A spraying contractor treats fields and orchards that are too wet, steep or small for a tractor. It needs an agricultural spraying drone that rides to the field on a trailer, is unfolded and filled there, and flies load after load. The contractor runs the machines itself and pays for repairs, so a damaged arm or leg must be replaceable in its own shed with hand tools.

Droplet size must be adjustable from the ground during a job. The drone works outdoors in wet crops, dust and crop chemicals, on days up to 35 °C.

It uses the contractor's existing batteries: 68.4 V, 240 A continuous, 13.5 kg, 136 × 290 mm in plan. A battery drops in from above, guided by a rib on each side, onto a connector in a recess up its back.

The maker is a small drone workshop that assembles by hand. Its supplier of large hollow mouldings cannot hold metal inserts in the mould.

| Need | Target or limit |
|---|---|
| Yearly volume | 200 |
| Spray load | 50 litres, 50 kg |
| Mass without battery and liquid | 32 kg |
| Full thrust | at least 1.6 times take-off weight |
| Spray rate, coarse drops | at least 20 L/min |
| Size open, over turning blades | 3.1 × 3.1 m at most |
| Width folded | 1.8 m at most |
| Height for filling | 0.9 m at most |
| Clearance under everything but the landing gear | at least 100 mm |
| Folding | by hand, no tools, at most 120 N |
| Price without battery | about 20,000 dollars |

The designer's answer:

## What 100 kg in the air asks for

The mass limit gives 32 + 13.5 + 50 = 95.5 kg at take-off. I size for 100 kg, or 981 N. The rotors therefore need at least 1,570 N at full thrust.

| Choice | Option | At the brief's limits | Result |
|---|---|---|---|
| Rotors | Four of 1,220 mm | 4.7 m² of disc, 2.77 m over the blades | Chosen |
| | Six of 970 mm, 100 mm between tips | 4.4 m² in 3.1 m, so no saving in power | Half as many again of arms, motors and controllers; loses on price |
| Folding | Hinge pins leaning 7.5° | Front arms rise and rear arms sink, about 75 mm each at their cradles | Chosen |
| | Upright pins | Arms on one side overlap at one height | They collide |
| Tank | Deep belly hung through the frame | Up to 0.15 m² of free surface while the level is in the shoulder, 0.09 m² once it is in the belly | Chosen |
| | Flat tank on top, 300 mm deep | 0.17 m² of free surface | Sloshes more, higher up |
| Arm tube | Aluminium, 45 × 2 mm | 0.48 kg each | Chosen for price |
| | Carbon, same size | Saves about 0.8 kg on four | Loses on price |

Four rotors cannot hold the aircraft up after a motor fails. I accept that for the price, but nobody may be underneath: the flight controller must hold it inside a boundary kept clear of people, whose margin has to be worked out from speed and height.

## Rotors and current

Each rotor lifts 240 N at 2,500 rpm with 11.6 N m, and 435 N at 3,370 rpm with 21 N m. The direct-drive motor is rated at 12 N m, with 21.5 N m at the peak. Peak power is 21 × 353 = 7.4 kW, against the motor's 7.5. Two 6002 bearings carry the shaft, and the lower one takes the thrust.

Hovering takes 4 × 11.6 × 262 = 12.2 kW at the shafts, or 178 A. With losses I expect 200 A. At 100 kg each rotor must lift 245 N, and the spray takes another 14 A, so a full aircraft at work draws about 220 A of the battery's 240. Full thrust may draw bursts of 520 A.

A 0.246 kg blade pulls 0.246 × 0.251 × 356² = 7.8 kN at 3,400 rpm. Friction under a bolt is a poor way to hold that, so a steel sleeve sits 3 mm deep in bored seats in the hub below and the clamp above. Each seat takes 3,900 / (14 × 2.4) = 116 MPa. The M8 bolt only clamps the stack.

## Arms that fold but do not rattle

At full thrust the arm bends the hinge with about 290 N m, after its own weight is taken off. A long lever pulls a hook over a roller with 2.8 kN, 98 mm from the hinge pin. The faces touch only on pads about 28 mm from the pin, so the pads are clamped with 2.8 × 98 / 28 = 9.8 kN. Their edges stand 40 mm above and below the middle, on lugs 8 mm proud of the root, so the joint does not rock open below about 9.8 × 40 = 392 N m. Pads flush with the root, at 32 mm, would leave only about 8% in hand at full thrust.

An eccentric catch pin takes up wear. A sprung button bolts the lever shut, and a sensor blocks arming if it is open.

The tube sees 435 × 0.627 = 273 N m at the end of its root fitting, or 98 MPa.

## Frame, tank and balance

Two box rails and two cross beams meet between corner plates. Spring pins round the corner bolts take shear without play. Ignoring all relief from the aircraft's own mass, a rail bends with 435 × 0.735 = 320 N m at its weakest holes. That is about 120 MPa, against about 170 at yield.

The tank's belly passes between the rails with 13 mm each side. Its shoulder rests on two strips over four load cells, which weigh the liquid. Since inserts cannot be moulded in, they are pressed hot into blind pockets, and the wall closes over each.

The battery sits 165 mm aft of centre and the liquid about 65 mm forward. With the frame taken as balanced, the centre of mass moves from about 10 mm forward when full to 44 mm aft when empty. The rotors stand 775 mm out and trim that easily.

Standing full, a leg carries 245 N, 179 mm out from its knee: 44 N m, or 56 MPa in 28 × 1.5 tube. Landings can triple that before the tube takes a set.

## Getting liquid into drops

Spinning discs set droplet size by speed, without changing the flow as a pressure nozzle would. One hangs under each motor, in the downwash. Throwing 5.5 L/min at 9,000 rpm takes 0.092 kg/s × 0.034² m² × 942 rad/s = 0.10 N m, which is the disc motor's rating.

At 15,000 rpm, for the finest drops, the same torque throws only a little over 3 L/min. The motor then gives 157 W and loses about 28 W at an assumed 85% efficiency. Its base is aluminium with the liquid's channel through it, so the spray carries the heat off.

Two diaphragm pumps give 22 L/min at 2.2 bar. Each needs 40 W of hydraulic power, or 0.10 N m at 4,000 rpm, against 0.19 rated. Their inlets stand 89 mm above the tank's outlet ports, so they must draw up the last litres themselves, which diaphragm pumps can.

## How 200 sets a year are made

| Pieces | Material | Process and what it asks |
|---|---|---|
| Rails, beams, braces | 6063 | Sawn stock, no welds; rails and beams are drilled |
| Skids | 6063 | Bent tube, one bend radius |
| Arm tubes, spray rods | 6061 | Sawn stock |
| Corner plates, cell packers | 7075 | Laser-cut flat |
| Shelves, antenna bracket; tank strips | 5052; 6061 | Laser-cut; the bracket is also bent |
| Hinge blocks, roots, leg sockets, hangers, atomizer bases | 6061 | Milled; inside corners have cutter radii |
| Motor mounts | 6061 | Extruded, then milled |
| Levers, propeller hubs and clamps | 7075 | Milled |
| Hinge and catch pins | 42CrMo4 | Turned, nickel-plated |
| Blades | PPS-GF40 | Moulded; root cored to even the walls |
| Pods, funnels, atomizer shells, tees, trays | PA6-GF30 | Moulded |
| Cradles | TPU | Moulded |
| Battery guides | PA12 | Powder-printed; pockets on several sides need no slides |
| Tank | HDPE | Rotomoulded, 3 mm wall |
| Cap, strainer | PP | Moulded |
| Covers | ASA | Thermoformed |
| Outlet union, sump | Acetal | Turned |
| Outlet gasket | EPDM | Die-cut |

Motors, speed controllers, pumps, valves, radars, flight electronics, connectors and fasteners are bought.

## Leads through a moving joint

Power, signal and hose cross each hinge in a 28 mm corrugated conduit through the middle of the joint. A coil of loom in the arm pays out the 100 mm that folding takes. The front arms' power leads run inside the rails, beside the bolts. Bays drain, boards are coated and plugs are sealed.

## Assembly and repair

1. Pin and bolt rails, beams and hinge blocks between the plates; draw in the leads.
2. Fit skids, braces, pumps, trays and boards.
3. Pin on the arms; turn each catch pin until its lever shuts with 95 N.
4. Add motors, pods and atomizers.
5. Lower in the tank; connect hoses, close the covers, fit blades last.

With its lever open and its leads and hose freed, an arm comes off by its hinge pin alone. A skid comes out of its two sockets after four cross bolts and its brace clamps.

## Check against the brief

| Target | Verdict |
|---|---|
| 200 a year | Processes chosen for it; shop capacity to be tested |
| 50 litres, 50 kg | About 32 L in the belly and 20 L in the shoulder; confirm by filling |
| 32 kg | Missed: estimated 36.9 kg. Carbon arm tubes would save only 0.8 of the 4.9 kg excess; can the buyer accept this mass? |
| Thrust 1.6 × weight | Met on motor ratings: 1,740 / 985 = 1.77, at the estimated mass; it needs bursts of 520 A, which the battery must be confirmed to give |
| 20 L/min | Met on pump and disc ratings: 22 |
| 3.1 m open | Met: 2.77 m |
| 1.8 m folded | Met only with the blades turned in, at about 1.5 m; nothing locks the rotors, so four 800 mm hook-and-loop straps, which the model still lacks, must come in the box, and each ties one rotor's folded blades to its arm for the road |
| 0.9 m high | Met: 797 mm |
| 100 mm clearance | Met open: 130 mm under the drain plug. Met folded by estimate: 105 mm under the rear atomizers, on spray rods 109 mm long. Rods 55 mm longer would leave only 52 mm, and at their folded tilt the difference gives 52 + 55 × 0.97 = 105 mm; this clearance and the spray pattern are to be tested |
| Folding by hand, 120 N | 95 N estimated; to be tested |
| Battery | Fits with 1 mm each side; hovering full while spraying takes an estimated 220 A of 240, to be tested. Bursts exceed 240 A, so its burst rating must be confirmed |
| Droplet control, 35 °C, wet crops, dust, chemicals | To be tested |
| Repair with hand tools | To be tested |
| Price | Not costed; four rotors and aluminium arms serve it |

Weak spots, of which I accept only the first two:

- A front arm must be held aside while the rear one passes under it.
- Folded rear atomizers clear the legs by an estimated 30 mm.
- The blade's eye reaches an estimated 100 MPa at its hole, in a plastic that breaks near 190. A thrown blade can kill, so the eye must be thicker: by how much has to be worked out from the plastic's fatigue strength, then proved by overspeed tests behind a guard.

To the buyer: the model that follows does not have the thicker blade eyes or the blade straps yet. I will not release the drone for flight until the blade eyes, the flight boundary and the battery's burst rating are settled.

design.py (build123d, millimetres) builds the pieces and their assembly, and ends with product, the parts list, where each made piece names the folder of its shop programs. Its other words: bodies: what moves as one, the first standing still; joins: how the copies of a body hold; joints: a tree, each at 0 in the pose drawn; stops: copies that meet at the end of a range; springs: their two ends; cables: drawn only; order: each copy with the way it comes from, and how far; show: about six seconds of the product at work; carries: the load of its use; yearly: how many are made in a year; spec: the ratings, loads, sizes and flows of such a product; drives: what moves each axis; tools: tool points with their payload; balances: it walks, flies, swims or balances; tolerances: datums, sizes and fits that matter, by piece. Part 1 of 4:

FILE: design.py
"""Folding four-rotor spray drone, 50 litres. x forward, y to the left, z up."""

import math
from functools import cache

from build123d import *


# Layout
ROTOR_OFFSET = 775  # each rotor from the middle, along x and y
ARM_Z = 522  # arms, rails and beams above the floor
ARM_ANGLE = 50
ARM_LENGTH = 725  # parting face of the hinge to the rotor
HINGE_LEAN, LEAN_ASIDE = 7.5, 20  # the pins lean forward, turned aside in plan: the front arms fold upward and the rear arms down past them
FOLD = 124
CORNERS = {"front left": (1, 1), "front right": (1, -1), "rear left": (-1, 1), "rear right": (-1, -1)}
ROTOR_ANGLES = {"front left": -80, "front right": -83, "rear left": 78, "rear right": -20}
CLEARANCE = {3: 3.4, 4: 4.5, 5: 5.5, 6: 6.6, 8: 9}
PITCH = {3: 0.5, 4: 0.7, 5: 0.8, 6: 1, 8: 1.25}

# Centre frame
BOX_W, BOX_H, BOX_WALL, BOX_R = 30, 45, 2, 2  # rails and beams
RAIL_Y, RAIL_END = 200, 250
BEAM_X, BEAM_END = 262, 150
PLATE_T, PLATE_EDGE = 5, -23  # the edge is measured from the parting face
RAIL_BOLTS = (165, 199, 241)
BEAM_BOLTS = (102, 121, 140)
BLOCK_BOLTS = ((-34, 24), (-34, -22), (-34, -60))  # from the parting face, along and across the arm
SHEAR_D, SHEAR_BORE, PLATE_STACK = 8, 6.5, BOX_H + 2 * PLATE_T  # each corner bolt passes through a spring pin, which takes the shear without play: 2.3 kN a face at full thrust, of 12
HOSE_WINDOW = ((250, 152, 4), (250, 184, 4), (278, 174, 4), (278, 152, 4))
SHORT_SLEEVE, LONG_SLEEVE = (8, 5.5, BOX_W), (9, 6.5, BOX_H)  # hole, bore and length: pushed through both walls from outside, where no plate spreads a bolt's load
CRUSH_FLANGE, CRUSH_RIM, CRUSH_PLAY = 1, 1.5, 0.1
SIDE_BOLT_Z = 16  # bolts across the rails pass above or below the cables
RAIL_TOP, RAIL_BOTTOM = ARM_Z + BOX_H / 2, ARM_Z - BOX_H / 2
PLATE_TOP, PLATE_BOTTOM = RAIL_TOP + PLATE_T, RAIL_BOTTOM - PLATE_T
RAIL_OUT, RAIL_IN = RAIL_Y + BOX_W / 2, RAIL_Y - BOX_W / 2
BEAM_OUT, BEAM_IN = BEAM_X + BOX_W / 2, BEAM_X - BOX_W / 2
CRADLE_X, CRADLE_W, CRADLE_FOOT, CRADLE_BOLTS = 113, 30, 7, (-8, 8)
CRADLE = ((0, -22, 1), (CRADLE_FOOT, -22, 1), (CRADLE_FOOT, -10, 1), (141, 36, 4), (141, 50, 3), (131, 52, 6), (117, 44, 12), (92.8, 53, 19), (92.8, 95, 19),
          (116, 104.5, 12), (131, 94, 3), (134.5, 100, 3), (114, 111, 14), (86, 99, 24), (87, 58, 12), (0, 24, 2))  # outward from the rail's face, up from its middle
CRADLE_POCKET = ((5, -5.5, 3), (136, 39.5, 2), (136, 47.5, 2), (117, 38.5, 16), (90, 54, 3), (5, 20.5, 4))
GUIDE_X, GUIDE_W, GUIDE_Z, GUIDE_BOLTS = -165, 50, (473, 553), (-17, 17)
PACK_L, PACK_W, PACK_RECESS = 136, 290, 28  # the pack in plan, centred on the guides; a recess up its back, 146 wide, ends in the socket that meets the connector
BAY_HALF, GUIDE_FLOOR, GUIDE_NOTCH, GUIDE_LEAD_IN = PACK_W / 2 + 1, 479, (518, 530), (6, 12)
CONNECTOR_REACH = GUIDE_X - PACK_L / 2 + PACK_RECESS - 2 + BEAM_IN  # from the rear beam
GUIDE_WAY = (178.5, 521)  # where the rear hose runs between rail and tank

# Arm hinge: x along the arm from the parting face, y toward the side it folds to, z along the pin
# 95 N on the handle takes the hook over centre on its roller, where it pulls with 2.8 kN. The faces meet only on two pads near the hinge pin, which this
# clamps with 9.8 kN, 40 above and below the middle: they stay shut to 392 N m, against 150 in a loaded hover and 290 at full thrust.
HINGE_PIN, LEVER_PIN, CATCH_PIN, BUTTON = (0, 45), (36, -54.5), (-10, -54), (25, -31.8)
PIN_D, PIN_PLAY = 10, 0.05
CATCH_D, CATCH_THROW, CATCH_STEM, CATCH_JOURNAL, CATCH_Z = 9, 1, 6, 12, (-25, -16, 9, 35)  # the catch is an eccentric; z of its end, nut, journal and top
CATCH_TURN = 45  # the eccentric stands so far toward the parting face when the hook just touches; turning it back tightens the lock
CATCH_WAY = (math.sin(math.radians(CATCH_TURN)), math.cos(math.radians(CATCH_TURN)))
ROLLER_D, ROLLER_AT = 14, tuple(c + CATCH_THROW * w for c, w in zip(CATCH_PIN, CATCH_WAY))  # the hook's pull passes the lever's pin on the side that shuts it
BUTTON_WELL, BUTTON_FLOOR, BUTTON_STROKE, BUTTON_HEAD, BUTTON_NECK, BUTTON_SPRING_D = 17, 18, 5, (31, 34), (3.5, -3.5, 13.5), 14.5
BUSH_D, BUSH_L, BUSH_FLANGE = 12, 12, 18
KNUCKLE_H, KNUCKLE_GAP, EAR_ROOM = 30, 32.2, (-19, 30, 25, 75)
BLOCK_DEPTH, BLOCK_SIDE, BLOCK_SLOT, SENSOR_X, SENSOR_L = 42, -72, (-28, -62, -21), -22, 13.5  # the lever's slot: floor, from y, to y
PAD_Y, PAD_Z, PAD_TOP, RELIEF, BUTTRESS_Y = 9, 18, 40, 1, (1, 30)  # the pads begin at this y and z, and reach up to the top of the block's buttress and the root's lug
PAD_LUG = ((0, PAD_Y), (21, PAD_Y, 3), (21, 26, 3), (0, 26))
ROOT_H, ROOT_BODY, ROOT_SOCKET, ROOT_WAIST = 64, 70, 20, 27.5
COLLAR_D, COLLAR_FLATS, COLLAR_END, COLLAR_SCREW = 54, 52, 98, 84
CONDUIT_D, CONDUIT_END, LOOM_BORE, MOUTH_R = 28, 150, 30, 6  # the loom's conduit is tight in the block and slides in the root
LEVER_T, LEVER_SLOT, LEVER_WAIST, LEVER_THROAT, LEVER_EDGE = 16, 17, 29, (19, 25.15), -37
SPRING_X, SPRING_D, SPRING_WIRE, SPRING_SEATS = 58, 9, 0.9, (-25.5, -45)  # holds an unlocked lever open
BLOCK = ((0, BLOCK_SIDE, 2), (0, 33, 5.2), (12, 33, 6.5), (12, 57, 12), (-8, 57, 12), (-BLOCK_DEPTH, 32, 4), (-BLOCK_DEPTH, BLOCK_SIDE, 6))
BLOCK_RELIEF = ((-90, 45), (PAD_Y, 45), (PAD_Y, PAD_Z, 2), (ROOT_WAIST + 0.2, PAD_Z, 5.2))  # one side, across and up
ROOT = ((0, -42, 3), (0, 32.7, 5.2), (-13, 32.7, 7.5), (-13, 64, 13), (ROOT_BODY + 4, 28), (ROOT_BODY + 4, -28), (46, -67.5, 12), (22, -66.5, 12))
ROOT_POCKETS = ((12, ((13, 50), (13, 30), (57, 30))), (14, ((4, -31), (25, -31), (25, -58), (19, -58), (4, -40))), (14, ((47, -31), (66, -31), (47, -57))),
                (5, ((4, -24), (4, 5), (23, 5), (30, -1))), (5, ((24, 25), (59, 25), (34, 3), (24, 12))), (5, ((9, -27), (59, -27), (34, -5))), (5, ((64, -24), (64, 22), (38, -1))))  # depth, corners
HOOK_X, HOOK_Y, HOOK_BACK, HOOK_TIP = ROLLER_AT[0] - ROLLER_D / 2, ROLLER_AT[1] + ROLLER_D / 2, -26, -57.5
RAMP_ANGLE, RAMP_R = 10, 15  # the hook draws the joint tight over a ramp, which blends into its flat at dead centre
RAMP_Y = LEVER_PIN[1] - RAMP_R * math.tan(math.radians(RAMP_ANGLE / 2))
RAMP = ((HOOK_X, RAMP_Y, RAMP_R), (HOOK_X - (RAMP_Y - HOOK_TIP) * math.tan(math.radians(RAMP_ANGLE)), HOOK_TIP, 0.4))
HANDLE = ((100, -31, 40), (237, -27, 25), (273, -48, 2), (270, -52.5, 2), (235, -33.5, 30), (100, -41, 60))  # its end stands 25 clear of the tube
LEVER = ((HOOK_BACK, -38.75, 8), (-12, -34.75, 20), (8, -34.75, 20), (18, LEVER_EDGE, 10), (52, LEVER_EDGE, 30), *HANDLE,
         (42, -68, 14), (23, -65, 14), (4, HOOK_Y, 8), (HOOK_X, HOOK_Y, 6.2), *RAMP, (HOOK_BACK, HOOK_TIP, 2))
LEVER_OPEN = 14  # the lever meets the root

# Arm and pod: x outward from the rotor's axis, z up from the arm's axis
TUBE_D, TUBE_WALL, TUBE_END, BOND = 45, 2, -45, 0.3
TUBE_START = ROOT_SOCKET - ARM_LENGTH
DECK_Z, DECK_T, DECK_HALF, MOUNT_X = 30, 7.5, 42, (-121, 60)
MOUNT_SIDE, LUG_HALF, LUG_Z, LUG_ROOT, LUG_START, SLIT, DECK_CORNER = 27, 9, -36, -26, -98, 3, (45, 27)
CLAMP_SCREWS, CLAMP_Z, MOUNT_BOLT, LEAD_HOLE = (-90, -72, -54), -31, -62, (-96, 20)
POSTS, POST_L = ((52, 22), (52, -22), (-52, 34), (-52, -34)), 60
ESC_X, ESC_HALF, ESC_TOP, ESC_SCREWS = (-123, -71), 48, 58, ((-113, 35), (-113, -35), (-80, 35), (-80, -35))
MOTOR_D, MOTOR_BASE_D, BELL_Z, MOTOR_PCD, SEAT_PCD, SHAFT_D = 134, 84, (46, 88), 66, 36, 15
BEARINGS_Z, BEARING_D, BEARING_W = (34, 69), 32, 9  # two 6002
SHAFT_END_D = 20  # the washer screwed to the shaft's end passes the thrust to the lower bearing
WALL, SEAM = 2.5, 0.4  # mouldings and covers
BOWL_RIM, BOWL_WAIST, BOWL_FLOOR = 23, -12, DECK_Z - DECK_T - POST_L - WALL
BOWL_TOP = ((73, 29, 16), (30, 74, 16), (-40, 74, 16), (-70, 51, 8), (-126, 49, 10))  # one side; corners with their radii
BOWL_BOTTOM = ((64, 26, 14), (28, 58, 14), (-36, 58, 14), (-64, 42, 8), (-106, 31, 8))
RING, RING_TOP, RING_LEAN = ((73, 29, 16), (30, 74, 16), (-40, 74, 16), (-69, 52, 13)), 44, 9
POD_HOSE, ANTENNA_AT, BOWL_RIBS, RIB_H = (56, 0), (40, 35), (-38, 27), 12
FUNNEL = ((BOWL_FLOOR, -68, 46, 27, 10), (-86, -33, 29, 21, 12), (-97, -19.5, 19.5, 19.5, 18))  # z, from x, to x, half width, corner
FUNNEL_END, CLIP_T, FUNNEL_SCREWS = -122, 3, ((-44, 14), (-44, -14), (33, 12), (33, -12))
ROD_D, ROD_WALL, ROD_Z, ROD_PIN_Z, ROD_PIN_D, ROD_NECK, SOCKET_DRAFT = 30, 1, (-171, -62), -149, 3, 35, 0.3
ROD_BOLT_Z, ROD_BOLT_SEAT, NECK_END = -70, 22, -94  # the bolt across funnel and rod lies in a shallow recess at each side

# Propeller
BLADE_PIVOT, BLADE_Z, BLADE_ROOT_D, BLADE_ROOT_T = 32, 110, 40, 14  # a blade pulls 4.2 kN in a hover and 7.8 kN at full speed: 15 and 28 MPa beside the hole
EYE_HUB, EYE_RIM, EYE_WEB = 5.5, 3.5, 4  # the eye is cored from both sides, under the washers, to a hub and a rim on a web
BLADE_GATE = 4  # the blade is packed through a full round gate, whose stub is cut flat
SLEEVE_D, SLEEVE_BORE, WASHER_T, CLAMP_T, CLAMP_SINK, HUB_SINK = 14, 8.2, 1, 7, 4, 6
SLEEVE_SEAT, SLEEVE_PLAY, SLEEVE_LEAD_IN = 3, 0.04, 0.3  # the sleeve's ends sit in H7 seats of hub and clamp, and pass the blade's pull in double shear
BLADE_BOLT_SINK = 1.2
FRICTION_RING, RING_GROOVE, BLADE_FLOAT = (20, 2.5), (3.5, 1.8), 0.2  # an O-ring under each lower washer, squeezed 20%
HUB_TOP = BLADE_Z - BLADE_ROOT_T / 2 - WASHER_T - BLADE_FLOAT
CLAMP_BOTTOM = BLADE_Z + BLADE_ROOT_T / 2 + WASHER_T
# Two blades lift 240 N at 2,500 rpm and 11.6 N m, and 435 N at 3,370 rpm and 21 N m.
# The sections have their mass well forward: with G = 4.8 GPa they flutter at 4,300 rpm and diverge at 5,100.
BLADE = ((4, 17, -17, 0, 0, 5.8, 5.4), (17, 21, -23, 0, 0, 6, 5.4), (34, 22, -32, 1.5, -2.5, 6.4, 5.4), (62, 24, -47, 5.5, -10, 6.4, 2.2), (100, 28, -60, 8, -18, 6.4, 1),
         (150, 30, -62, 8, -17, 6.4, 1), (220, 28, -56, 8, -12, 6.4, 1), (320, 24, -46, 6, -7, 6.4, 1), (420, 19, -36, 3, -5, 5.6, 1), (500, 13, -28, -1, -6, 3.8, 1),
         (550, 5, -23, -6.5, -9.5, 2.5, 1), (578, -8, -20, -15, -16, 1.6, 1))  # from the pivot: x, y and z of leading and trailing edge, thickness, edge land

# Atomizer
SHELL_TOP, SHELL_SHOULDER, SHELL_END, SHELL_D = -144, -180, -263, 54
BASE_D, BASE_T, SPIGOT_TOP, BASE_SCREW_Z, BASE_SCREW_ANGLES = 62, 9, -248, -254, (45, 135, 225, 315)
SPIGOT_SLOT = 20  # two crossed slots lighten the spigot, and leave a post for each screw of the shell
SPINNER_D, SPINNER_Z, SPINNER_SCREWS = 36, (-261, -207), ((0, 12.5), (0, -12.5))  # the disc's motor
FEED_X, FEED_Z, FEED_THREAD, CHANNEL_Z, DRIP_X, BASE_LUG = 40, (-251, -215), 11.5, -267.5, 11, 51
FEED_D, FEED_M, FEED_BORE, FEED_NECK, FEED_RELIEF, CHANNEL_D, VALVE_TOP = 13, 10, 5.5, 8.6, 1.5, 5, -167
DISC_D, DISC_Z, DISC_VANES = 68, (-283, -273), 24
DISC_SEAT, DISC_FLAT, DISC_COLLAR, SHAFT_HOLE = 6, 2.6, (10, 3), 11  # the nut draws the disc against the shaft's collar, and stops on the end of the seat

# Landing gear
LEG_D, LEG_WALL, LEG_BEND = 28, 1.5, 65
LEG_X, KNEE_Z, FOOT, ARCH_Z, ARCH_X = 220, 430, (388, 262), 118, (100, 200)
SOCKET_H, SOCKET_HALF, SOCKET_BOLTS, SOCKET_TAPS = 30, 19, (8, 22), [(x - LEG_X, 0) for x in RAIL_BOLTS[1:]]
CHEEK_HALF, CHEEK_H, CHEEK_SCREWS = 15, 17, (-10, 10)  # the socket's cheek lies against the outside of the rail; its screws only keep it there, and take 0.4 N m
BRACE_D, BRACE_WALL, BRACE_Z = 22, 1.5, {1: 308, -1: 258}
TEE_WALL, TEE_GAP, TEE_LEG, TEE_BRACE, TEE_BOLTS = 3, 0.5, 56, 48, ((-22, 20), (-29, -20), (22.5, 4))
HANGER_W, HANGER_FOOT, HANGER_EAR, HANGER_SCREWS, HANGER_CLAMP, HANGER_JAW = 16, 22, 5, (-21, 21), 19, 7.5
PUMP_Y, PUMP_D, PUMP_HEAD, PUMP_L, RADAR_Y = 38, 52, 51, 124, 125
ARM_HOSE, ARM_HOSE_D, PUMP_HOSE, PUMP_HOSE_D = 7, 10, 9, 12  # inside and outside

# Tank: each face by three of its points on the left side
TANK_WALL, TANK_R, TANK_SEAT, TANK_SIDE = 3, 10, 579, 172
SHOULDER = (((-88, 0, 579), (237, 0, 579), (0, 234, 579)), ((-64, 0, 733), (213, 0, 733), (0, 150, 733)), ((-88, 0, 579), (-88, 150, 579), (-88, 0, 696)),
            ((237, 0, 579), (237, 150, 579), (237, 0, 696)), ((-88, 0, 696), (-88, 150, 696), (-64, 0, 733)), ((237, 0, 696), (237, 150, 696), (213, 0, 733)),
            ((-88, 150, 579), (-72, 236, 579), (-88, 150, 696)), ((237, 150, 579), (212, 236, 579), (237, 150, 696)), ((0, 236, 579), (100, 236, 579), (0, 234, 680)),
            ((0, 234, 680), (100, 234, 680), (0, 160, 733)))
BELLY = (((0, 0, 640), (100, 0, 640), (0, 100, 640)), ((-76, 0, 240), (-76, 100, 240), (-76, 0, 540)), ((194, 0, 240), (194, 100, 240), (194, 0, 540)),
         ((0, TANK_SIDE, 240), (100, TANK_SIDE, 240), (0, TANK_SIDE, 540)), ((-76, 156, 240), (-60, TANK_SIDE, 240), (-76, 156, 540)),
         ((194, 136, 240), (158, TANK_SIDE, 240), (194, 136, 540)), ((-76, 0, 231), (-76, 100, 231), (52, 0, 186)), ((194, 0, 234), (194, 100, 234), (142, 0, 186)),
         ((0, TANK_SIDE, 218), (100, TANK_SIDE, 218), (0, 45, 186)), ((0, 0, 186), (100, 0, 186), (0, 45, 186)))
PANELS, PANEL_DEPTH = ((-38, 10, 252, 339), (-38, 10, 358, 443), (42, 88, 240, 480), (108, 142, 248, 381)), 4  # stiffening recesses: from x, to x, from z, to z
BACK_PANEL, BACK_DEPTH = (-95, 95, 280, 450), 3  # the recess in the rear face: from y, to y, from z, to z
INSERT_D, INSERT_L, POCKET_DEPTH = 6.6, 9.5, 11  # M5 inserts are pressed hot into blind pockets, 0.5 under their knurl; the wall closes over each pocket
NECK_X, NECK_D, NECK_TOP, NECK_BORE = 75, 203, 775, 176
OUTLET_X, OUTLET_D, OUTLET_END, OUTLET_BORE = 98, 50, 165, 32.5
UNION_D, UNION_PITCH, UNION_KEY, UNION_FLANGE, UNION_Z = 32, 1.5, 17, 41, (154, 168, 172)
FILTER_M, FILTER_COLLAR, FILTER_D, FILTER_TOP, UNION_SEAT = 22, 20, 16, 235, 5  # the filter stands on the drain plug, and reaches up through the union
CAP_D, CAP_Z, CAP_LUGS, CAP_PITCH = 222, (757, 782), 797, 6
THREAD_Z, THREAD_START, THREAD_DEPTH, THREAD_PLAY, LUG_STARTS, LUG_SPAN = 762.5, 95, 5, 1.2, (35, 125, 215, 305), 20  # holds on a neck 1% large or small
THREAD_CREST, THREAD_SLOPE = 0.8, 0.27  # half the crest, and flanks of 15 degrees
STRAINER_D, STRAINER_FLOOR, STRAINER_RIM = 184, 715, 2
CAP_GASKET, OUTLET_GASKET = (6, 4.5), (2.5, 2)  # free and squeezed: closed-cell EPDM foam in the cap, solid EPDM at the outlet
SUMP_D, SUMP_Z, PORT_Z, PORT_ANGLES = (62, 48), (133, 159, 183), 147, (25, -25, -90)
CELLS_X, CELL_BOLTS, CELL_H, CELL_LEAD_HOLE, STRIP_T = (-57, 182), (-17, 17), 12.5, 8, 4
STRIP_L, STRIP_Y, STRIP_SCREW_Y, STRIP_X = 266, (182, 229), 219, sum(CELLS_X) / 2
STRIP_SCREWS = tuple(STRIP_X + x for x in (-78, -26, 26, 78))
STRIP_SLOT, HUB_SLOT = 10.5, 7  # the screws find their inserts in a tank 1% large or small
STRIP_TOP = TANK_SEAT  # the shoulder lies on the whole strip
HUB_AT, HUB_SCREWS = (176, -154, 395), (-40, 40)  # spray wiring hub, on the tank's front right corner

# Nose and tail, both drawn pointing along +x
COVER_Z, COVER_R, COVER_SIDE = 550, 7, 134
NOSE = (((242, 0, 550), (242, 100, 550), (247, 0, 652)), ((453, 0, 550), (453, 60, 550), (452, 0, 567)), ((242, 134, 550), (330, 134, 550), (242, 130, 602)),
        ((330, 134, 550), (453, 62, 550), (330, 131, 588)), ((242, 130, 602), (330, 131, 588), (262, 80, 654)), ((330, 131, 588), (440, 67, 560), (385, 64, 619)),
        ((250, 0, 654), (290, 0, 654), (250, 80, 654)), ((290, 0, 654), (290, 80, 654), (344, 0, 638)), ((344, 0, 638), (344, 60, 638), (392, 0, 617)), ((392, 0, 617), (392, 60, 617), (452, 0, 567)))
TAIL = (((240, 0, 550), (240, 100, 550), (242, 0, 596)), ((418, 0, 550), (418, 60, 550), (416, 0, 580)), ((242, 134, 550), (330, 134, 550), (242, 130, 602)),
        ((330, 134, 550), (418, 95, 550), (330, 131, 588)), ((242, 130, 594), (340, 132, 575), (252, 85, 624)), ((340, 128, 575), (416, 94, 578), (398, 66, 601)),
        ((242, 0, 600), (242, 80, 600), (252, 0, 624)), ((252, 0, 624), (252, 80, 624), (330, 0, 615)), ((330, 0, 615), (330, 60, 615), (400, 0, 600)), ((400, 0, 600), (400, 60, 600), (416, 0, 580)))
SCOOP = (358, 104, 586, 22)  # x, y, floor and radius of the two hollows in the nose
TIPS = {1: (453, 62), -1: (418, 95)}  # x and half width of the nose's and the tail's end
TRAY_FLOOR, TRAY_LEAN, TRAY_BOLTS, TRAY_BOLT_Z, TRAY_BACK, TRAY_INSET = 488, 10, (-62, 62), 534, 3.5, 1
TRAY_WINDOW = (283, 324, 497)  # looms pass from the corners into the bays
COVER_SCREW_X, COVER_SCREW_Z, TAB_T, TAB_HOLE = 350, 557, 4, 4
SHELF_T, SHELF_END, SHELF_HALF, SHELF_BOLTS, BRACKET_BOLTS = 2.5, 342, 86, ((BEAM_X, 74), (BEAM_X, -74)), ((256, 13), (256, -13))
MODULE_X, MODULE_Y, MODULE_SCREWS = 306, (-60, 0, 60), (-16, 16)
BRACKET_T, BRACKET_X, BRACKET_Z, BRACKET_W, PUCK_X = 2, (249, 269, 322), 606, 40, 297
BOARD_Z, BOARD_T, BOARD_EDGE = 500, 2, 5
BOARDS = {1: (364, 64, 130), -1: (348, 90, 110)}  # signal and power board: middle x, length, width
MAIN_LEADS, MAIN_Z, MAIN_HOLE = (-28, 28), 516, 20
SOCKET_PAIRS = {1: (("left arm", "right arm", -14, 47.5), ("left cells", "right cells", -14, 28.5), ("left lock", "right lock", -14, 9.5), ("trunk", "radar", 14, 47.5),
                    ("left lamp", "right lamp", 14, 28.5), ("controller", "camera", 14, 9.5)),
                -1: (("right arm", "left arm", 35, 37.5), ("spray", "trunk", 35, 22.5), ("converter", "spray controller", 35, 7.5), ("right lock", "left lock", 18, 9), ("terrain", "radar", 1, 9))}
SOCKETS = {end: {name: (x, s * y) for *names, x, y in pairs for name, s in zip(names, (1, -1))} for end, pairs in SOCKET_PAIRS.items()}
SOCKETS[-1]["battery"], PACK_SOCKETS = (-15, 0), ("spray", "converter")  # those that carry the pack's voltage are wider, and take no other plug
PACK_VOLTS, PACK_AMPS = 68.4, 240  # 18 cells
POWER_SOCKETS, POWER_POLES, POWER_PINS_Y, POWER_PIN_HOLE, POWER_PLUG_W, POWER_PLUG_H = {"rear": -10.5, "front": 15.5}, 12.5, 35, 5.2, 25, 13
TERMINAL_X, TERMINAL_W, TERMINAL_PINS = -35, 16, [(2.54 * (a - 2.5), 2.54 * (b - 2.5)) for a in range(6) for b in range(6)]
INLINE_X, TRAY_LEADS = {1: 289, -1: 303}, (300, 90)  # the front arms' power plugs in the nose, and the trays' drains
RADAR_X, CAMERA_X, TERRAIN_X, UNIT_SCREWS = 315, 410, 345, (-22, 22)
LAMP_AT, LAMP_D, LAMP_L = (32, -26), 20, 18  # from the middle of the tray's rim


# Features

CUT = Mode.SUBTRACT
SIDE, END = Plane.XZ, Plane.YZ
UP, DOWN = Vector(0, 0, 1), Vector(0, 0, -1)


def outline(points):
    """A face through corners (x, y) or (x, y, radius)."""
    spots, runs = [Vector(*p[:2]) for p in points], []
    for k, (p, here) in enumerate(zip(points, spots)):
        a, b = (spots[k - 1] - here).normalized(), (spots[(k + 1) % len(spots)] - here).normalized()
        r, half = p[2] if len(p) > 2 else 0, math.radians(a.get_angle(b)) / 2
        runs.append((here + a * (r / math.tan(half)), here + (a + b).normalized() * (r / math.sin(half) - r), here + b * (r / math.tan(half))) if r else (here,))
    edges = []
    for run, after in zip(runs, runs[1:] + runs[:1]):
        if len(run) == 3:
            edges.append(Edge.make_three_point_arc(*run))
        if (after[0] - run[-1]).length > 1e-6:
            edges.append(Edge.make_line(run[-1], after[0]))
    return Face(Wire(edges))


def oblong(x0, x1, y0, y1, r=0):
    return ((x0, y0, r), (x1, y0, r), (x1, y1, r), (x0, y1, r))


def both_sides(half):
    """The whole outline of a shape that is symmetric about x."""
    return (*half, *((p[0], -p[1], *p[2:]) for p in reversed(half)))


def inset(points, by):
    """An anticlockwise outline with its sides moved inward."""
    moved = []
    for k, (x, y, r) in enumerate(points):
        here = Vector(x, y)
        a, b = (here - Vector(*points[k - 1][:2])).normalized(), (Vector(*points[(k + 1) % len(points)][:2]) - here).normalized()
        spot = here + UP.cross(a + b) * (by / (1 + a.dot(b)))
        moved.append((spot.X, spot.Y, max(r - math.copysign(1, a.cross(b).Z) * by, 1)))
    return tuple(moved)


def ring_of(d, count=4, start=45):
    return [(d / 2 * math.cos(a), d / 2 * math.sin(a)) for a in (math.radians(start + 360 * k / count) for k in range(count))]


def pad(points, z0, z1, on=Plane.XY, mode=Mode.ADD):
    """Sketches an outline on a plane and extrudes it from z0 to z1."""
    extrude(on.offset(z0) * outline(points), amount=z1 - z0, dir=on.z_dir, mode=mode)


def rounds(spots, d, z0, z1, on=Plane.XY, mode=Mode.ADD, top=None):
    """Bosses of diameter d from z0 to z1; with top they taper to that diameter."""
    planes = [Plane(on.from_local_coords((x, y, z0)), on.x_dir, on.z_dir * math.copysign(1, z1 - z0)) for x, y in spots]
    add([Solid.make_cone(d / 2, top / 2, abs(z1 - z0), p) if top else Solid.make_cylinder(d / 2, abs(z1 - z0), p) for p in planes], mode=mode)


def holes(spots, d, z0, z1, on=Plane.XY, top=None):
    rounds(spots, d, z0, z1, on, CUT, top)


def spun(profile, x=0):
    """A profile of (radius, z) revolved about the upright axis through x."""
    return Solid.revolve(SIDE * outline(profile), 360, Axis.Z).moved(Location((x, 0, 0)))


def lofted(*levels):
    """Straight flanks between outlines, each given with its height."""
    return Solid.make_loft([Plane.XY.offset(z) * outline(points).outer_wire() for z, points in levels], ruled=True)


def facet(points, inside):
    """The plane through three points, facing away from a point inside."""
    a, b, c = map(Vector, points)
    normal = (b - a).cross(c - a).normalized()
    return Plane(a, z_dir=normal if normal.dot(a - Vector(inside)) > 0 else -normal)


@cache
def faceted(faces, inside, radius, wall=0):
    """A convex body bounded by these faces and their mirror images, its edges rounded; with wall, the room inside it."""
    core = Solid.make_box(900, 900, 900, Plane(Vector(inside) - Vector(450, 450, 450)))
    for points in faces:
        plane = facet(points, inside)
        for face in (plane, facet([(x, -y, z) for x, y, z in points], inside))[: 1 + (abs(plane.z_dir.Y) > 1e-6)]:
            core = core.split(face.offset(-radius), Keep.BOTTOM)
    return core.offset_3d([], radius - wall, kind=Kind.ARC)


def hexagon(flats):
    return ring_of(flats / math.cos(math.radians(30)), 6, 0)


def across(angle, origin=(0, 0, 0)):
    """An upright plane that faces this way in plan; its y is up."""
    a = math.radians(angle)
    return Plane(origin, (-math.sin(a), math.cos(a), 0), (math.cos(a), math.sin(a), 0))


O = [(0, 0)]


# Where the arms, hinges and legs lie

def arm_place(corner):
    sx, sy = CORNERS[corner]
    a = math.radians(ARM_ANGLE)
    return Location(Plane((sx * ROTOR_OFFSET, sy * ROTOR_OFFSET, ARM_Z), (sx * math.cos(a), sy * math.sin(a), 0), UP))


def point(place, x, y=0, z=0):
    return Plane(place).from_local_coords((x, y, z))


def way(place, x, y=0, z=0):
    return point(place, x, y, z) - place.position


def hinge_place(corner):
    sx, sy = CORNERS[corner]
    pin = UP.rotate(Axis.Y, HINGE_LEAN).rotate(Axis.Z, -sx * sy * LEAN_ASIDE) * (sx * sy)
    along = way(arm_place(corner), 1)
    x = (along - pin * along.dot(pin)).normalized()
    return Location(Plane(point(arm_place(corner), TUBE_START) - x * ROOT_SOCKET, x, pin))


def level_in_hinge(hand):
    """The level frame of the arm, with its origin on the parting face, as the hinge of that hand sees it."""
    return hinge_place(f"front {hand}").inverse() * arm_place(f"front {hand}") * Location((-ARM_LENGTH, 0, 0))


def by_corner(x, y):
    """x and y in the frame of a point given from the parting face of the front left arm."""
    return tuple(point(arm_place("front left"), x - ARM_LENGTH, y))[:2]


def leg_at(z):
    share = (KNEE_Z - z) / (KNEE_Z - LEG_D / 2)
    return Vector(LEG_X + (FOOT[0] - LEG_X) * share, RAIL_Y + (FOOT[1] - RAIL_Y) * share, z)


LEG_WAY = (leg_at(0) - leg_at(KNEE_Z)).normalized()
SKID_HALF = [Vector(LEG_X, RAIL_Y, PLATE_BOTTOM), leg_at(KNEE_Z), leg_at(LEG_D / 2), Vector(ARCH_X[1], FOOT[1], LEG_D / 2), Vector(ARCH_X[0], leg_at(ARCH_Z).Y, ARCH_Z)]
SKID_PATH = SKID_HALF + [Vector(-p.X, p.Y, p.Z) for p in reversed(SKID_HALF)]


# Centre frame

def box_section(half_length):
    pad(oblong(-BOX_W / 2, BOX_W / 2, -BOX_H / 2, BOX_H / 2, BOX_R), -half_length, half_length, END)
    pad(oblong(BOX_WALL - BOX_W / 2, BOX_W / 2 - BOX_WALL, BOX_WALL - BOX_H / 2, BOX_H / 2 - BOX_WALL), -half_length, half_length, END, CUT)


RAIL_HOLES = ((SHEAR_D, [(s * x, 0) for x in RAIL_BOLTS for s in (1, -1)]), (LONG_SLEEVE[0], [(CELLS_X[0] + x, 0) for x in CELL_BOLTS]))
RAIL_TAPS = [(s * LEG_X + x, -SIDE_BOLT_Z) for x in CHEEK_SCREWS for s in (1, -1)]  # in both walls, so that one rail serves on either side
RAIL_CROSS_HOLES = [(s * CRADLE_X + x, s * SIDE_BOLT_Z) for x in CRADLE_BOLTS for s in (1, -1)] + [(GUIDE_X + x, SIDE_BOLT_Z) for x in GUIDE_BOLTS]
BEAM_HOLES = ((SHEAR_D, [(s * x, 0) for x in BEAM_BOLTS for s in (1, -1)]), (LONG_SLEEVE[0], [(y, BEAM_X - x) for x, y in SHELF_BOLTS + BRACKET_BOLTS]))
BEAM_CROSS_HOLES = ((SHORT_SLEEVE[0], [(y, TRAY_BOLT_Z - ARM_Z) for y in TRAY_BOLTS]), (MAIN_HOLE, [(y, MAIN_Z - ARM_Z) for y in MAIN_LEADS]))


def make_rail():
    with BuildPart() as rail:
        box_section(RAIL_END)
        for d, spots in RAIL_HOLES:
            holes(spots, d, -BOX_H, BOX_H)
        holes([(x, 0) for x in CELLS_X], CELL_LEAD_HOLE, 0, BOX_H)
        holes(RAIL_CROSS_HOLES, SHORT_SLEEVE[0], -BOX_W, BOX_W, SIDE)
        holes(RAIL_TAPS, 4, -BOX_W, BOX_W, SIDE)
    return rail.part


def make_beam():
    """Lies along x; its +y faces the middle of the aircraft."""
    with BuildPart() as beam:
        box_section(BEAM_END)
        for plane, patterns in ((Plane.XY, BEAM_HOLES), (SIDE, BEAM_CROSS_HOLES)):
            for d, spots in patterns:
                holes(spots, d, -BOX_H, BOX_H, plane)
    return beam.part


def crush_profile(hole, bore, length):
    r, rim = (hole - CRUSH_PLAY) / 2, hole / 2 + CRUSH_RIM
    return ((bore / 2, -length), (r - 0.4, -length), (r, 0.4 - length), (r, 0), (rim, 0), (rim, CRUSH_FLANGE), (bore / 2, CRUSH_FLANGE))


def crush_sleeve(*sizes):
    """Its flange lies on the tube's wall at z = 0."""
    with BuildPart() as sleeve:
        add(spun(crush_profile(*sizes)))
    return sleeve.part


def make_short_sleeve():
    return crush_sleeve(*SHORT_SLEEVE)


def make_long_sleeve():
    return crush_sleeve(*LONG_SLEEVE)


PLATE_BOLTS = [(x, RAIL_Y) for x in RAIL_BOLTS] + [(BEAM_X, y) for y in BEAM_BOLTS] + [by_corner(*p) for p in BLOCK_BOLTS]


def make_corner_plate(drilled=True):
    with BuildPart() as plate:
        pad(((150, RAIL_IN, 3), (212, RAIL_IN, 20), (BEAM_IN, 138, 20), (BEAM_IN, 92, 3), (BEAM_OUT - SEAM, 92, 3), (BEAM_OUT - SEAM, 135, 4), (*by_corner(-44, -69), 8),
             (*by_corner(PLATE_EDGE, -69), 5), (*by_corner(PLATE_EDGE, 35), 5), (RAIL_END + 2, RAIL_OUT, 10), (150, RAIL_OUT, 3)), -PLATE_T / 2, PLATE_T / 2)
        pad(HOSE_WINDOW, -PLATE_T, PLATE_T, mode=CUT)
        holes(PLATE_BOLTS, SHEAR_D if drilled else SHEAR_D - 1, -PLATE_T, PLATE_T)
        holes([(CELLS_X[1], RAIL_Y)], CELL_LEAD_HOLE, -PLATE_T, PLATE_T)
    return plate.part


def make_cell_packer():
    with BuildPart() as packer:
        pad(oblong(-30, 30, -BOX_W / 2, BOX_W / 2, 3), 0, PLATE_T)
        holes([(x, 0) for x in CELL_BOLTS], CLEARANCE[6], 0, PLATE_T)
        holes(O, CELL_LEAD_HOLE, 0, PLATE_T)
    return packer.part


def make_cradle(drilled=True):
    """Of Shore 64 D: a folded arm spreads its lips by 7 on the way in, and takes about 50 N to pull out."""
    with BuildPart() as cradle:
        pad(CRADLE, -CRADLE_W / 2, CRADLE_W / 2, END)
        for s in (1, -1):
            pad(CRADLE_POCKET, s * 2.5, s * CRADLE_W, END, CUT)
        if drilled:
            holes([(x, -SIDE_BOLT_Z) for x in CRADLE_BOLTS], CLEARANCE[5], 0, -CRADLE_FOOT, SIDE)
    return cradle.part


def make_battery_guide():
    """Its back lies on the rail at y = 0; the pack's side rib slides down the groove to its floor, and the pack's latch catches in the notch."""
    reach = BAY_HALF - RAIL_IN
    with BuildPart() as guide:
        pad(oblong(-GUIDE_W / 2, GUIDE_W / 2, reach, 0, 3), *GUIDE_Z)
        pad(oblong(-12, 12, reach - 5, reach + 12, 2), GUIDE_FLOOR, GUIDE_Z[1], mode=CUT)
        pad(oblong(-8, 8, reach + 12, reach + 17), *GUIDE_NOTCH, mode=CUT)
        add(lofted((GUIDE_Z[1] - 12, oblong(-12, 12, reach - 5, reach + 12, 2)), (GUIDE_Z[1], oblong(-19, 19, reach - 5, reach + 18, 2))), mode=CUT)
        pad(((reach, GUIDE_Z[1] - GUIDE_LEAD_IN[1]), (reach + GUIDE_LEAD_IN[0], GUIDE_Z[1]), (reach, GUIDE_Z[1])), -GUIDE_W, GUIDE_W, END, CUT)
        pad(oblong(-10, 10, reach + 21, -3, 2), *GUIDE_Z, mode=CUT)
        for s in (1, -1):
            pad(oblong(reach + 4, -16, GUIDE_Z[0] + 4, GUIDE_Z[1] - 14, 3), s * 15, s * GUIDE_W, END, CUT)
        pad(oblong(-13, 5, GUIDE_WAY[1] - 7, GUIDE_WAY[1] + 7, 3), -GUIDE_W, GUIDE_W, END, CUT)
        holes([(x, ARM_Z + SIDE_BOLT_Z) for x in GUIDE_BOLTS], 6, 0, 13, SIDE)
    return guide.part


# Arm hinge

def block_bolts(hand):
    return [(x, y if hand == "left" else -y) for x, y in BLOCK_BOLTS]


THICK_SIDE = {"left": 1, "right": -1}  # of the lever's slot, which lies aslant in the block


def loom_mouth(d, x, inward):
    """The rounded mouth of a bore along x, over which the conduit bends."""
    r = d / 2
    flare = ((0, -1), (r + MOUTH_R + 0.01, -1), (r + MOUTH_R + 0.01, 0), (r, 0, MOUTH_R), (r, MOUTH_R + 1), (0, MOUTH_R + 1))
    return spun(flare).moved(Location(Plane((x, 0, 0), (0, 1, 0), (inward, 0, 0))))


def hinge_block(hand):
    level, (floor, *slot) = Plane(level_in_hinge(hand)), BLOCK_SLOT
    y0, y1 = (y if hand == "left" else -y for y in BUTTRESS_Y)
    with BuildPart() as block:
        pad(BLOCK, -BOX_H, BOX_H)
        for s in (1, -1):  # seats of the corner plates, all round the buttress
            pad(((-99, -99), (99, -99), (99, min(y0, y1)), (PLATE_EDGE + SEAM, min(y0, y1), 3), (PLATE_EDGE + SEAM, max(y0, y1), 3), (99, max(y0, y1)), (99, 99), (-99, 99)), s * BOX_H / 2, s * 60, level, CUT)
            pad(oblong(-99, 99, -99, 99), s * PAD_TOP, s * 60, mode=CUT)
            pad(oblong(*EAR_ROOM, 5.5), s * KNUCKLE_H / 2, s * BOX_H, mode=CUT)  # room for the root's ears
        pad(both_sides(BLOCK_RELIEF), -RELIEF, 0, END, CUT)
        pad(oblong(*slot, -LEVER_SLOT / 2, LEVER_SLOT / 2, 3.2), floor, 0, END, CUT)
        holes([HINGE_PIN], BUSH_D, -BOX_H, BOX_H)
        holes([CATCH_PIN], CATCH_STEM, -BOX_H, BOX_H)
        holes([CATCH_PIN], CATCH_JOURNAL, 0, THICK_SIDE[hand] * BOX_H)
        holes([CATCH_PIN], 15, THICK_SIDE[hand] * CATCH_Z[1], -THICK_SIDE[hand] * BOX_H)  # seat of the nut
        holes(O, CONDUIT_D, -BLOCK_DEPTH, 0, END)
        add(loom_mouth(CONDUIT_D, -RELIEF, -1), mode=CUT)
        holes([(SENSOR_X, 0)], 8, -slot[0] - 1, -BLOCK_SIDE, SIDE)
        holes(block_bolts(hand), SHEAR_D, -BOX_H, BOX_H, level)
    return block.part


def make_hinge_block_left():
    return hinge_block("left")


def make_hinge_block_right():
    return hinge_block("right")


def root_fitting(hand):
    level = Plane(level_in_hinge(hand))
    square = Plane(level.origin, level.y_dir, level.x_dir)
    with BuildPart() as root:
        pad(ROOT, -ROOT_H / 2, ROOT_H / 2)
        pad(PAD_LUG, -PAD_TOP, PAD_TOP)
        pad(oblong(-99, 99, -99, 99), ROOT_BODY, COLLAR_END, square, CUT)
        pad(oblong(-30, 90, ROOT_WAIST, 90), -KNUCKLE_GAP / 2, KNUCKLE_GAP / 2, mode=CUT)
        pad(oblong(-30, 90, -90, -LEVER_WAIST), -LEVER_SLOT / 2, LEVER_SLOT / 2, mode=CUT)
        pad(oblong(-30, LEVER_THROAT[0], -LEVER_SLOT / 2, LEVER_SLOT / 2, 5.2), LEVER_THROAT[1], LEVER_WAIST, SIDE, CUT)
        for depth, corners in ROOT_POCKETS:
            for s in (1, -1):
                pad([(*p, 3.2) for p in corners], s * (ROOT_H / 2 - depth), s * ROOT_H, mode=CUT)
        rounds(O, COLLAR_D, ROOT_BODY, COLLAR_END, square)
        for s in (1, -1):
            pad(oblong(s * COLLAR_FLATS / 2, s * 40, -20, 20), ROOT_BODY, COLLAR_END, square, CUT)
        holes(O, TUBE_D + BOND, ROOT_SOCKET, COLLAR_END, square)
        holes(O, TUBE_D + BOND, COLLAR_END - 1, COLLAR_END, square, top=TUBE_D + BOND + 2)
        holes(O, LOOM_BORE, 0, ROOT_SOCKET + 2, END)
        add(loom_mouth(LOOM_BORE, 0, 1), mode=CUT)
        holes([HINGE_PIN, LEVER_PIN, BUTTON], PIN_D, -ROOT_H, ROOT_H)
        for s in (1, -1):
            holes([BUTTON], BUTTON_WELL, s * BUTTON_FLOOR, s * ROOT_H)
        holes([(SPRING_X, 0)], SPRING_D + 0.5, -SPRING_SEATS[0], LEVER_WAIST, SIDE)
        holes(O, 5, -COLLAR_D, COLLAR_D, Plane(level.from_local_coords((COLLAR_SCREW, 0, 0)), level.x_dir, level.y_dir))
    return root.part


def make_root_left():
    return root_fitting("left")


def make_root_right():
    return root_fitting("right")


def make_lock_lever():
    with BuildPart() as lever:
        pad(LEVER, -LEVER_T / 2, LEVER_T / 2)
        holes([LEVER_PIN], PIN_D, -LEVER_T, LEVER_T)
        holes([(SPRING_X, 0)], SPRING_D + 0.5, LEVER_WAIST, -SPRING_SEATS[1], SIDE)
    return lever.part


def coil_spring(d, length):
    with BuildPart() as spring:
        rounds(O, d, 0, length)
        holes(O, d - 2 * SPRING_WIRE, 0, length)
    return spring.part


def make_lever_spring():
    return coil_spring(SPRING_D, SPRING_SEATS[0] - SPRING_SEATS[1])


def make_button_spring():
    return coil_spring(BUTTON_SPRING_D, BUTTON_HEAD[0] - BUTTON_FLOOR)


PIN_R, PIN_SHOULDER, PIN_END = (PIN_D - PIN_PLAY) / 2, 3 - ROOT_H, -ROOT_H - 12
PIN_PROFILE = ((0, PIN_END), (3, PIN_END), (4, PIN_END + 1), (4, PIN_SHOULDER), (PIN_R - 0.5, PIN_SHOULDER), (PIN_R, PIN_SHOULDER + 0.5), (PIN_R, 0), (8, 0), (8, 4), (0, 4))
PIN_FLATS = 13


def make_pivot_pin():
    """Shoulder pin with an M8 end, for the fold and for the lever."""
    with BuildPart() as pin:
        add(spun(PIN_PROFILE))
        for s in (1, -1):
            pad(oblong(-10, 10, s * PIN_FLATS / 2, s * 10), 0, 4, mode=CUT)
    return pin.part


STEM_R, JOURNAL_R = (CATCH_STEM - PIN_PLAY) / 2, (CATCH_JOURNAL - PIN_PLAY) / 2
CATCH_PROFILE = ((0, CATCH_Z[0]), (STEM_R - 0.7, CATCH_Z[0]), (STEM_R, CATCH_Z[0] + 0.7), (STEM_R, -LEVER_SLOT / 2), (JOURNAL_R, -LEVER_SLOT / 2), (JOURNAL_R, CATCH_Z[3]), (0, CATCH_Z[3]))
CATCH_FLATS = (10, 5)  # across and high
ECCENTRIC_D, ROLLER_L = CATCH_D - PIN_PLAY, LEVER_SLOT - 0.4

def make_catch_pin():
    """Turning it takes up to 1.6 between hook and roller, for preload and wear; its nut then clamps it to the block's thin ear."""
    with BuildPart() as pin:
        add(spun(CATCH_PROFILE))
        holes(O, CATCH_JOURNAL, -LEVER_SLOT / 2, CATCH_Z[2])
        rounds([(CATCH_THROW, 0)], ECCENTRIC_D, -LEVER_SLOT / 2, CATCH_Z[2])
        for s in (1, -1):
            pad(oblong(-10, 10, s * CATCH_FLATS[0] / 2, s * 10), CATCH_Z[3] - CATCH_FLATS[1], CATCH_Z[3], mode=CUT)
    return pin.part


def make_catch_roller():
    """Runs greased on the eccentric."""
    r, end = ROLLER_D / 2, ROLLER_L / 2
    with BuildPart() as roller:
        add(spun(((CATCH_D / 2, -end), (r, -end), (r, end - 0.3), (r - 0.3, end), (CATCH_D / 2, end))))
    return roller.part


BUTTON_R, BUTTON_STOP, BUTTON_TAP = PIN_D / 2 - PIN_PLAY, BUTTON_FLOOR + BUTTON_STROKE, 8.5
BUTTON_PROFILE = ((0, -BUTTON_FLOOR), (BUTTON_R - 0.5, -BUTTON_FLOOR), (BUTTON_R, 0.5 - BUTTON_FLOOR), (BUTTON_R, BUTTON_STOP), (6, BUTTON_STOP), (6, BUTTON_HEAD[0]), (8, BUTTON_HEAD[0]),
                  (8, BUTTON_HEAD[1]), (0, BUTTON_HEAD[1]))


def make_release_button():
    """Stands behind the closed lever; pressed, its neck lets the lever by."""
    neck, low, high = BUTTON_NECK
    with BuildPart() as button:
        add(spun(BUTTON_PROFILE))
        add(spun(oblong(neck / 2, PIN_D, low, high)), mode=CUT)
        holes(O, 6, -BUTTON_FLOOR, BUTTON_TAP - BUTTON_FLOOR)
        holes(O, 5, -BUTTON_FLOOR, BUTTON_TAP + 2.5 - BUTTON_FLOOR)
    return button.part


# Arm and pod

def make_arm_tube():
    with BuildPart() as tube:
        rounds(O, TUBE_D, TUBE_START, TUBE_END, END)
        holes(O, TUBE_D - 2 * TUBE_WALL, TUBE_START, TUBE_END, END)
        holes([(COLLAR_SCREW - ARM_LENGTH, 0), (MOUNT_BOLT, 0)], CLEARANCE[5], -TUBE_D, TUBE_D, SIDE)  # where bending strains it least
        holes([(LEAD_HOLE[0], 0)], LEAD_HOLE[1], 0, TUBE_D)
    return tube.part


DECK_UNDER = DECK_Z - DECK_T
MOUNT_HALF = ((DECK_HALF, DECK_Z, 1), (DECK_HALF, DECK_UNDER, 1), (20, DECK_UNDER, 2), (MOUNT_SIDE, 11, 10), (MOUNT_SIDE, -13, 14), (LUG_HALF, -26.5, 1), (LUG_HALF, LUG_Z, 1))
MOUNT_SECTION = (*MOUNT_HALF, *((-y, z, r) for y, z, r in reversed(MOUNT_HALF)))


def mount_extrusion():
    with BuildPart() as length:
        pad(MOUNT_SECTION, *MOUNT_X, END)
        holes(O, TUBE_D, *MOUNT_X, END)
    return length.part


def make_motor_mount():
    """An extruded clamp with a deck; the clamp is cut away under the motor."""
    with BuildPart() as mount:
        add(mount_extrusion())
        pad(oblong(TUBE_END, 99, -50, 50), LUG_Z, DECK_UNDER, mode=CUT)
        pad(oblong(-130, LUG_START, -50, 50), LUG_Z, LUG_ROOT, mode=CUT)
        pad(oblong(*MOUNT_X, -SLIT / 2, SLIT / 2), LUG_Z, 0, mode=CUT)
        for s in (1, -1):
            pad(((DECK_CORNER[0], s * (DECK_HALF + 1)), (MOUNT_X[1] + 1, s * (DECK_HALF + 1)), (MOUNT_X[1] + 1, s * DECK_CORNER[1])), 0, DECK_Z, mode=CUT)
        holes(O, 40, 0, DECK_Z)
        holes(ring_of(MOTOR_PCD), CLEARANCE[6], 0, DECK_Z)
        holes(POSTS + ESC_SCREWS, CLEARANCE[4], DECK_UNDER, DECK_Z)
        holes([(LEAD_HOLE[0], 0)], LEAD_HOLE[1], 0, DECK_Z)
        holes([(MOUNT_BOLT, 0)], CLEARANCE[5], -30, 30, SIDE)
        holes([(x, CLAMP_Z) for x in CLAMP_SCREWS], CLEARANCE[5], 0, LUG_HALF + 1, SIDE)
        holes([(x, CLAMP_Z) for x in CLAMP_SCREWS], 5, 0, -LUG_HALF - 1, SIDE)
    return mount.part


def bowl_body(wall=0):
    top, bottom = both_sides(BOWL_TOP), both_sides(BOWL_BOTTOM)
    return lofted((BOWL_FLOOR + wall, inset(bottom, 0.6 * wall)), (BOWL_WAIST, inset(top, 2 + wall)), (BOWL_RIM + wall, inset(top, wall)))


def bowl_notch():
    """Where the mount's clamp leaves the bowl."""
    return Solid.extrude(END.offset(-140) * outline(((-31, 40), (-28.5, -28.5, 17), (28.5, -28.5, 17), (31, 40))), (40, 0, 0))


def deck_relief():
    return Solid.make_box(80, 2 * DECK_HALF + 2, DECK_T, Plane((-140, -DECK_HALF - 1, DECK_UNDER - 0.5)))


def make_pod_bowl():
    with BuildPart() as bowl:
        add(bowl_body())
        add(bowl_body(WALL), mode=CUT)
        add([bowl_notch(), deck_relief()], mode=CUT)
        for x in BOWL_RIBS:  # carry a knock on the rod out to the walls
            rib = lofted(*((BOWL_FLOOR + WALL + z, oblong(x - half, x + half, -80, 80)) for z, half in ((-1, 1), (RIB_H, 0.75))))
            add(rib & bowl_body(WALL / 2))
        for spots, d in ((POSTS + FUNNEL_SCREWS, CLEARANCE[4]), (O, 16), ([POD_HOSE], 13), ([ANTENNA_AT], 6.5)):
            holes(spots, d, BOWL_FLOOR, BOWL_FLOOR + WALL)
    return bowl.part


def ring_body(wall=0):
    rim = both_sides(RING)
    return lofted((BOWL_RIM - wall, inset(rim, 0.65 * wall)), (RING_TOP - wall, inset(rim, RING_LEAN + 0.65 * wall)))


def ring_notch():
    """Where the deck and the phase leads pass under the ring."""
    return Solid.extrude(END.offset(-80) * outline(((-45, 20), (45, 20), (43, 31), (18, 31), (16, 40), (-16, 40), (-18, 31), (-43, 31))), (21, 0, 0))


def make_pod_ring():
    with BuildPart() as ring:
        add(ring_body())
        add(ring_body(WALL), mode=CUT)
        add(ring_notch(), mode=CUT)
        rounds(POSTS, 12.5, DECK_Z, RING_TOP - 1, top=13.5)
        holes(POSTS, 8.5, DECK_Z + WALL, RING_TOP, top=9.3)
        holes(POSTS, CLEARANCE[4], DECK_Z, RING_TOP)
        holes(O, MOTOR_BASE_D + 4, DECK_Z, RING_TOP)
    return ring.part


def funnel_body(wall=0):
    return lofted(*((z, inset(oblong(x0, x1, -half, half, r), 1.15 * wall)) for z, x0, x1, half, r in reversed(FUNNEL)))


def make_rod_funnel(drilled=True):
    with BuildPart() as funnel:
        add(funnel_body())
        add(funnel_body(WALL), mode=CUT)
        add(spun(((0, FUNNEL_END), (ROD_NECK / 2, FUNNEL_END), (19, FUNNEL[2][0]), (19, NECK_END), (0, NECK_END))))
        for spot in FUNNEL_SCREWS:
            add(Solid.make_cone(4.9, 3.8, 50, Plane((*spot, BOWL_FLOOR - 50))) & funnel_body(WALL / 2))
            add(Solid.make_cone(1.1, 1.55, 32, Plane((*spot, BOWL_FLOOR - 32))) & funnel_body(WALL), mode=CUT)
        for x in (3.5, -3.5):  # ribs on both sides of the bolt bear on the rod
            add(lofted(*((z, oblong(x - half, x + half, -30, 30)) for z, half in ((NECK_END - 1, 1.1), (ROD_Z[1], 0.8)))) & funnel_body(WALL / 2))
        holes(O, ROD_D + BOND + 2 * SOCKET_DRAFT, FUNNEL_END, NECK_END, top=ROD_D + BOND)
        holes(O, ROD_D + BOND, NECK_END, ROD_Z[1], top=ROD_D + BOND + 2 * SOCKET_DRAFT)
        for s in (1, -1):
            pad(oblong(-5, 5, -20, 5, 4.9), 0, 8, Plane((0, s * ROD_BOLT_SEAT, ROD_BOLT_Z), (-s, 0, 0), (0, s, -0.01)), CUT)
        if drilled:
            holes([(0, ROD_BOLT_Z)], CLEARANCE[4], -30, 30, SIDE)
    return funnel.part


def make_spray_rod():
    with BuildPart() as rod:
        rounds(O, ROD_D, *ROD_Z)
        holes(O, ROD_D - 2 * ROD_WALL, *ROD_Z)
        holes([(0, ROD_PIN_Z)], ROD_PIN_D, -20, 20, SIDE)
        holes([(0, ROD_BOLT_Z)], CLEARANCE[4], -20, 20, SIDE)
    return rod.part


def make_hose_clip():
    with BuildPart() as clip:
        pad(oblong(0, FEED_X, -4, 4), 0, CLIP_T)
        rounds(O, ROD_D + 6, 0, CLIP_T)
        rounds([(FEED_X, 0)], 17, 0, CLIP_T)
        holes(O, ROD_D - 1, 0, CLIP_T)
        holes([(FEED_X, 0)], 11, 0, CLIP_T)
    return clip.part


# Propeller

BLADE_PIVOTS, GROOVE_R = [(BLADE_PIVOT, 0), (-BLADE_PIVOT, 0)], sum(FRICTION_RING) / 2


def sleeve_seats(face, into):
    """The two sleeves' seats with their lead-ins, sunk upward (1) or downward (-1) from the face at this height."""
    holes(BLADE_PIVOTS, SLEEVE_D, face, face + into * SLEEVE_SEAT)
    holes(BLADE_PIVOTS, SLEEVE_D, face + into * SLEEVE_LEAD_IN, face, top=SLEEVE_D + 2 * SLEEVE_LEAD_IN)


def make_prop_hub():
    with BuildPart() as hub:
        pad(both_sides(((53, 18, 17), (0, 26, 60), (-53, 18, 17))), BELL_Z[1], HUB_TOP)
        holes(O, SHAFT_D, BELL_Z[1], HUB_TOP)
        holes(ring_of(SEAT_PCD), CLEARANCE[5], BELL_Z[1], HUB_TOP)
        holes(ring_of(SEAT_PCD), 9.5, HUB_TOP - HUB_SINK, HUB_TOP)
        holes(BLADE_PIVOTS, 8, BELL_Z[1], HUB_TOP)
        sleeve_seats(HUB_TOP, -1)
        add([spun(oblong(GROOVE_R - RING_GROOVE[0] / 2, GROOVE_R + RING_GROOVE[0] / 2, HUB_TOP - RING_GROOVE[1], HUB_TOP), x) for x, _ in BLADE_PIVOTS], mode=CUT)
    return hub.part


def make_prop_clamp():
    """It ties the tops of the two sleeves together."""
    with BuildPart() as clamp:
        pad(both_sides(((50, 19, 15), (0, 11, 50), (-50, 19, 15))), 0, CLAMP_T)
        pad(oblong(-19, 19, -5, 5, 4), CLAMP_T - CLAMP_SINK, CLAMP_T, mode=CUT)
        holes(BLADE_PIVOTS, 8.2, 0, CLAMP_T)
        holes(BLADE_PIVOTS, 15, CLAMP_T - BLADE_BOLT_SINK, CLAMP_T)
        sleeve_seats(0, 1)
    return clamp.part


def blade_lines(row, hand):
    """Points from the leading to the trailing edge on the top, the camber line and the underside of one section."""
    x, lead, trail, lead_z, trail_z, thick, land = row
    camber = 0.03 * (lead - trail) * min((x - BLADE[1][0]) / 60, 1) * (x > BLADE[1][0])
    lines = ([], [], [])
    for c in (0, 0.06, 0.18, 0.36, 0.58, 0.8, 1):
        half = (land + (thick - land) * 3.5 * math.sqrt(c) * (1 - c) ** 2) / 2
        for line, s in zip(lines, (1, 0, -1)):
            line.append(Vector(x, hand * (lead + (trail - lead) * c), lead_z + (trail_z - lead_z) * c + 4 * camber * c * (1 - c) + s * half))
    return lines


def blade(hand):
    sections = []
    for row in BLADE:
        top, _, under = blade_lines(row, hand)
        sections.append(Wire([Edge.make_spline(top), Edge.make_line(top[-1], under[-1]), Edge.make_spline(under[::-1]), Edge.make_line(under[0], top[0])]))
    r, half, bore = BLADE_ROOT_D / 2, BLADE_ROOT_T / 2, SLEEVE_D + 0.2
    hub, rim = bore / 2 + EYE_HUB, r - EYE_RIM
    with BuildPart() as part:
        add(Solid.make_loft(sections))
        add(spun(((0, -half), (r - 0.3, -half), (r, -0.5), (r, 0.5), (r - 0.3, half), (0, half))).rotate(Axis.Z, 180))
        rounds(O, BLADE_GATE, -r, -r / 2, END)
        add([spun(((hub, s * EYE_WEB / 2), (rim, s * EYE_WEB / 2), (rim + 0.2, s * half), (hub - 0.2, s * half))) for s in (1, -1)], mode=CUT)
        holes(O, bore, -half, half)
    return part.part


def make_blade_ccw():
    return blade(1)


def make_blade_cw():
    return blade(-1)


SLEEVE_L = CLAMP_BOTTOM - HUB_TOP + 2 * SLEEVE_SEAT  # the bolt clamps it solid between the floors of its seats
SLEEVE_END_R = (SLEEVE_D + SLEEVE_BORE) / 4  # the middle of the ring that bears there


def make_blade_sleeve():
    """Turned from cold-drawn bar; its ends go into their seats with jointing paste against corrosion."""
    with BuildPart() as sleeve:
        rounds(O, SLEEVE_D - SLEEVE_PLAY, 0, SLEEVE_L)
        chamfer(sleeve.edges().filter_by(GeomType.CIRCLE), SLEEVE_LEAD_IN)
        holes(O, SLEEVE_BORE, 0, SLEEVE_L)
    return sleeve.part


def make_blade_washer():
    with BuildPart() as washer:
        rounds(O, BLADE_ROOT_D - 2, 0, WASHER_T)
        holes(O, SLEEVE_D + 0.3, 0, WASHER_T)
    return washer.part


# Atomizer

SHELL_BORE, BASE_UNDER = SHELL_D - 2 * WALL, SHELL_END - BASE_T
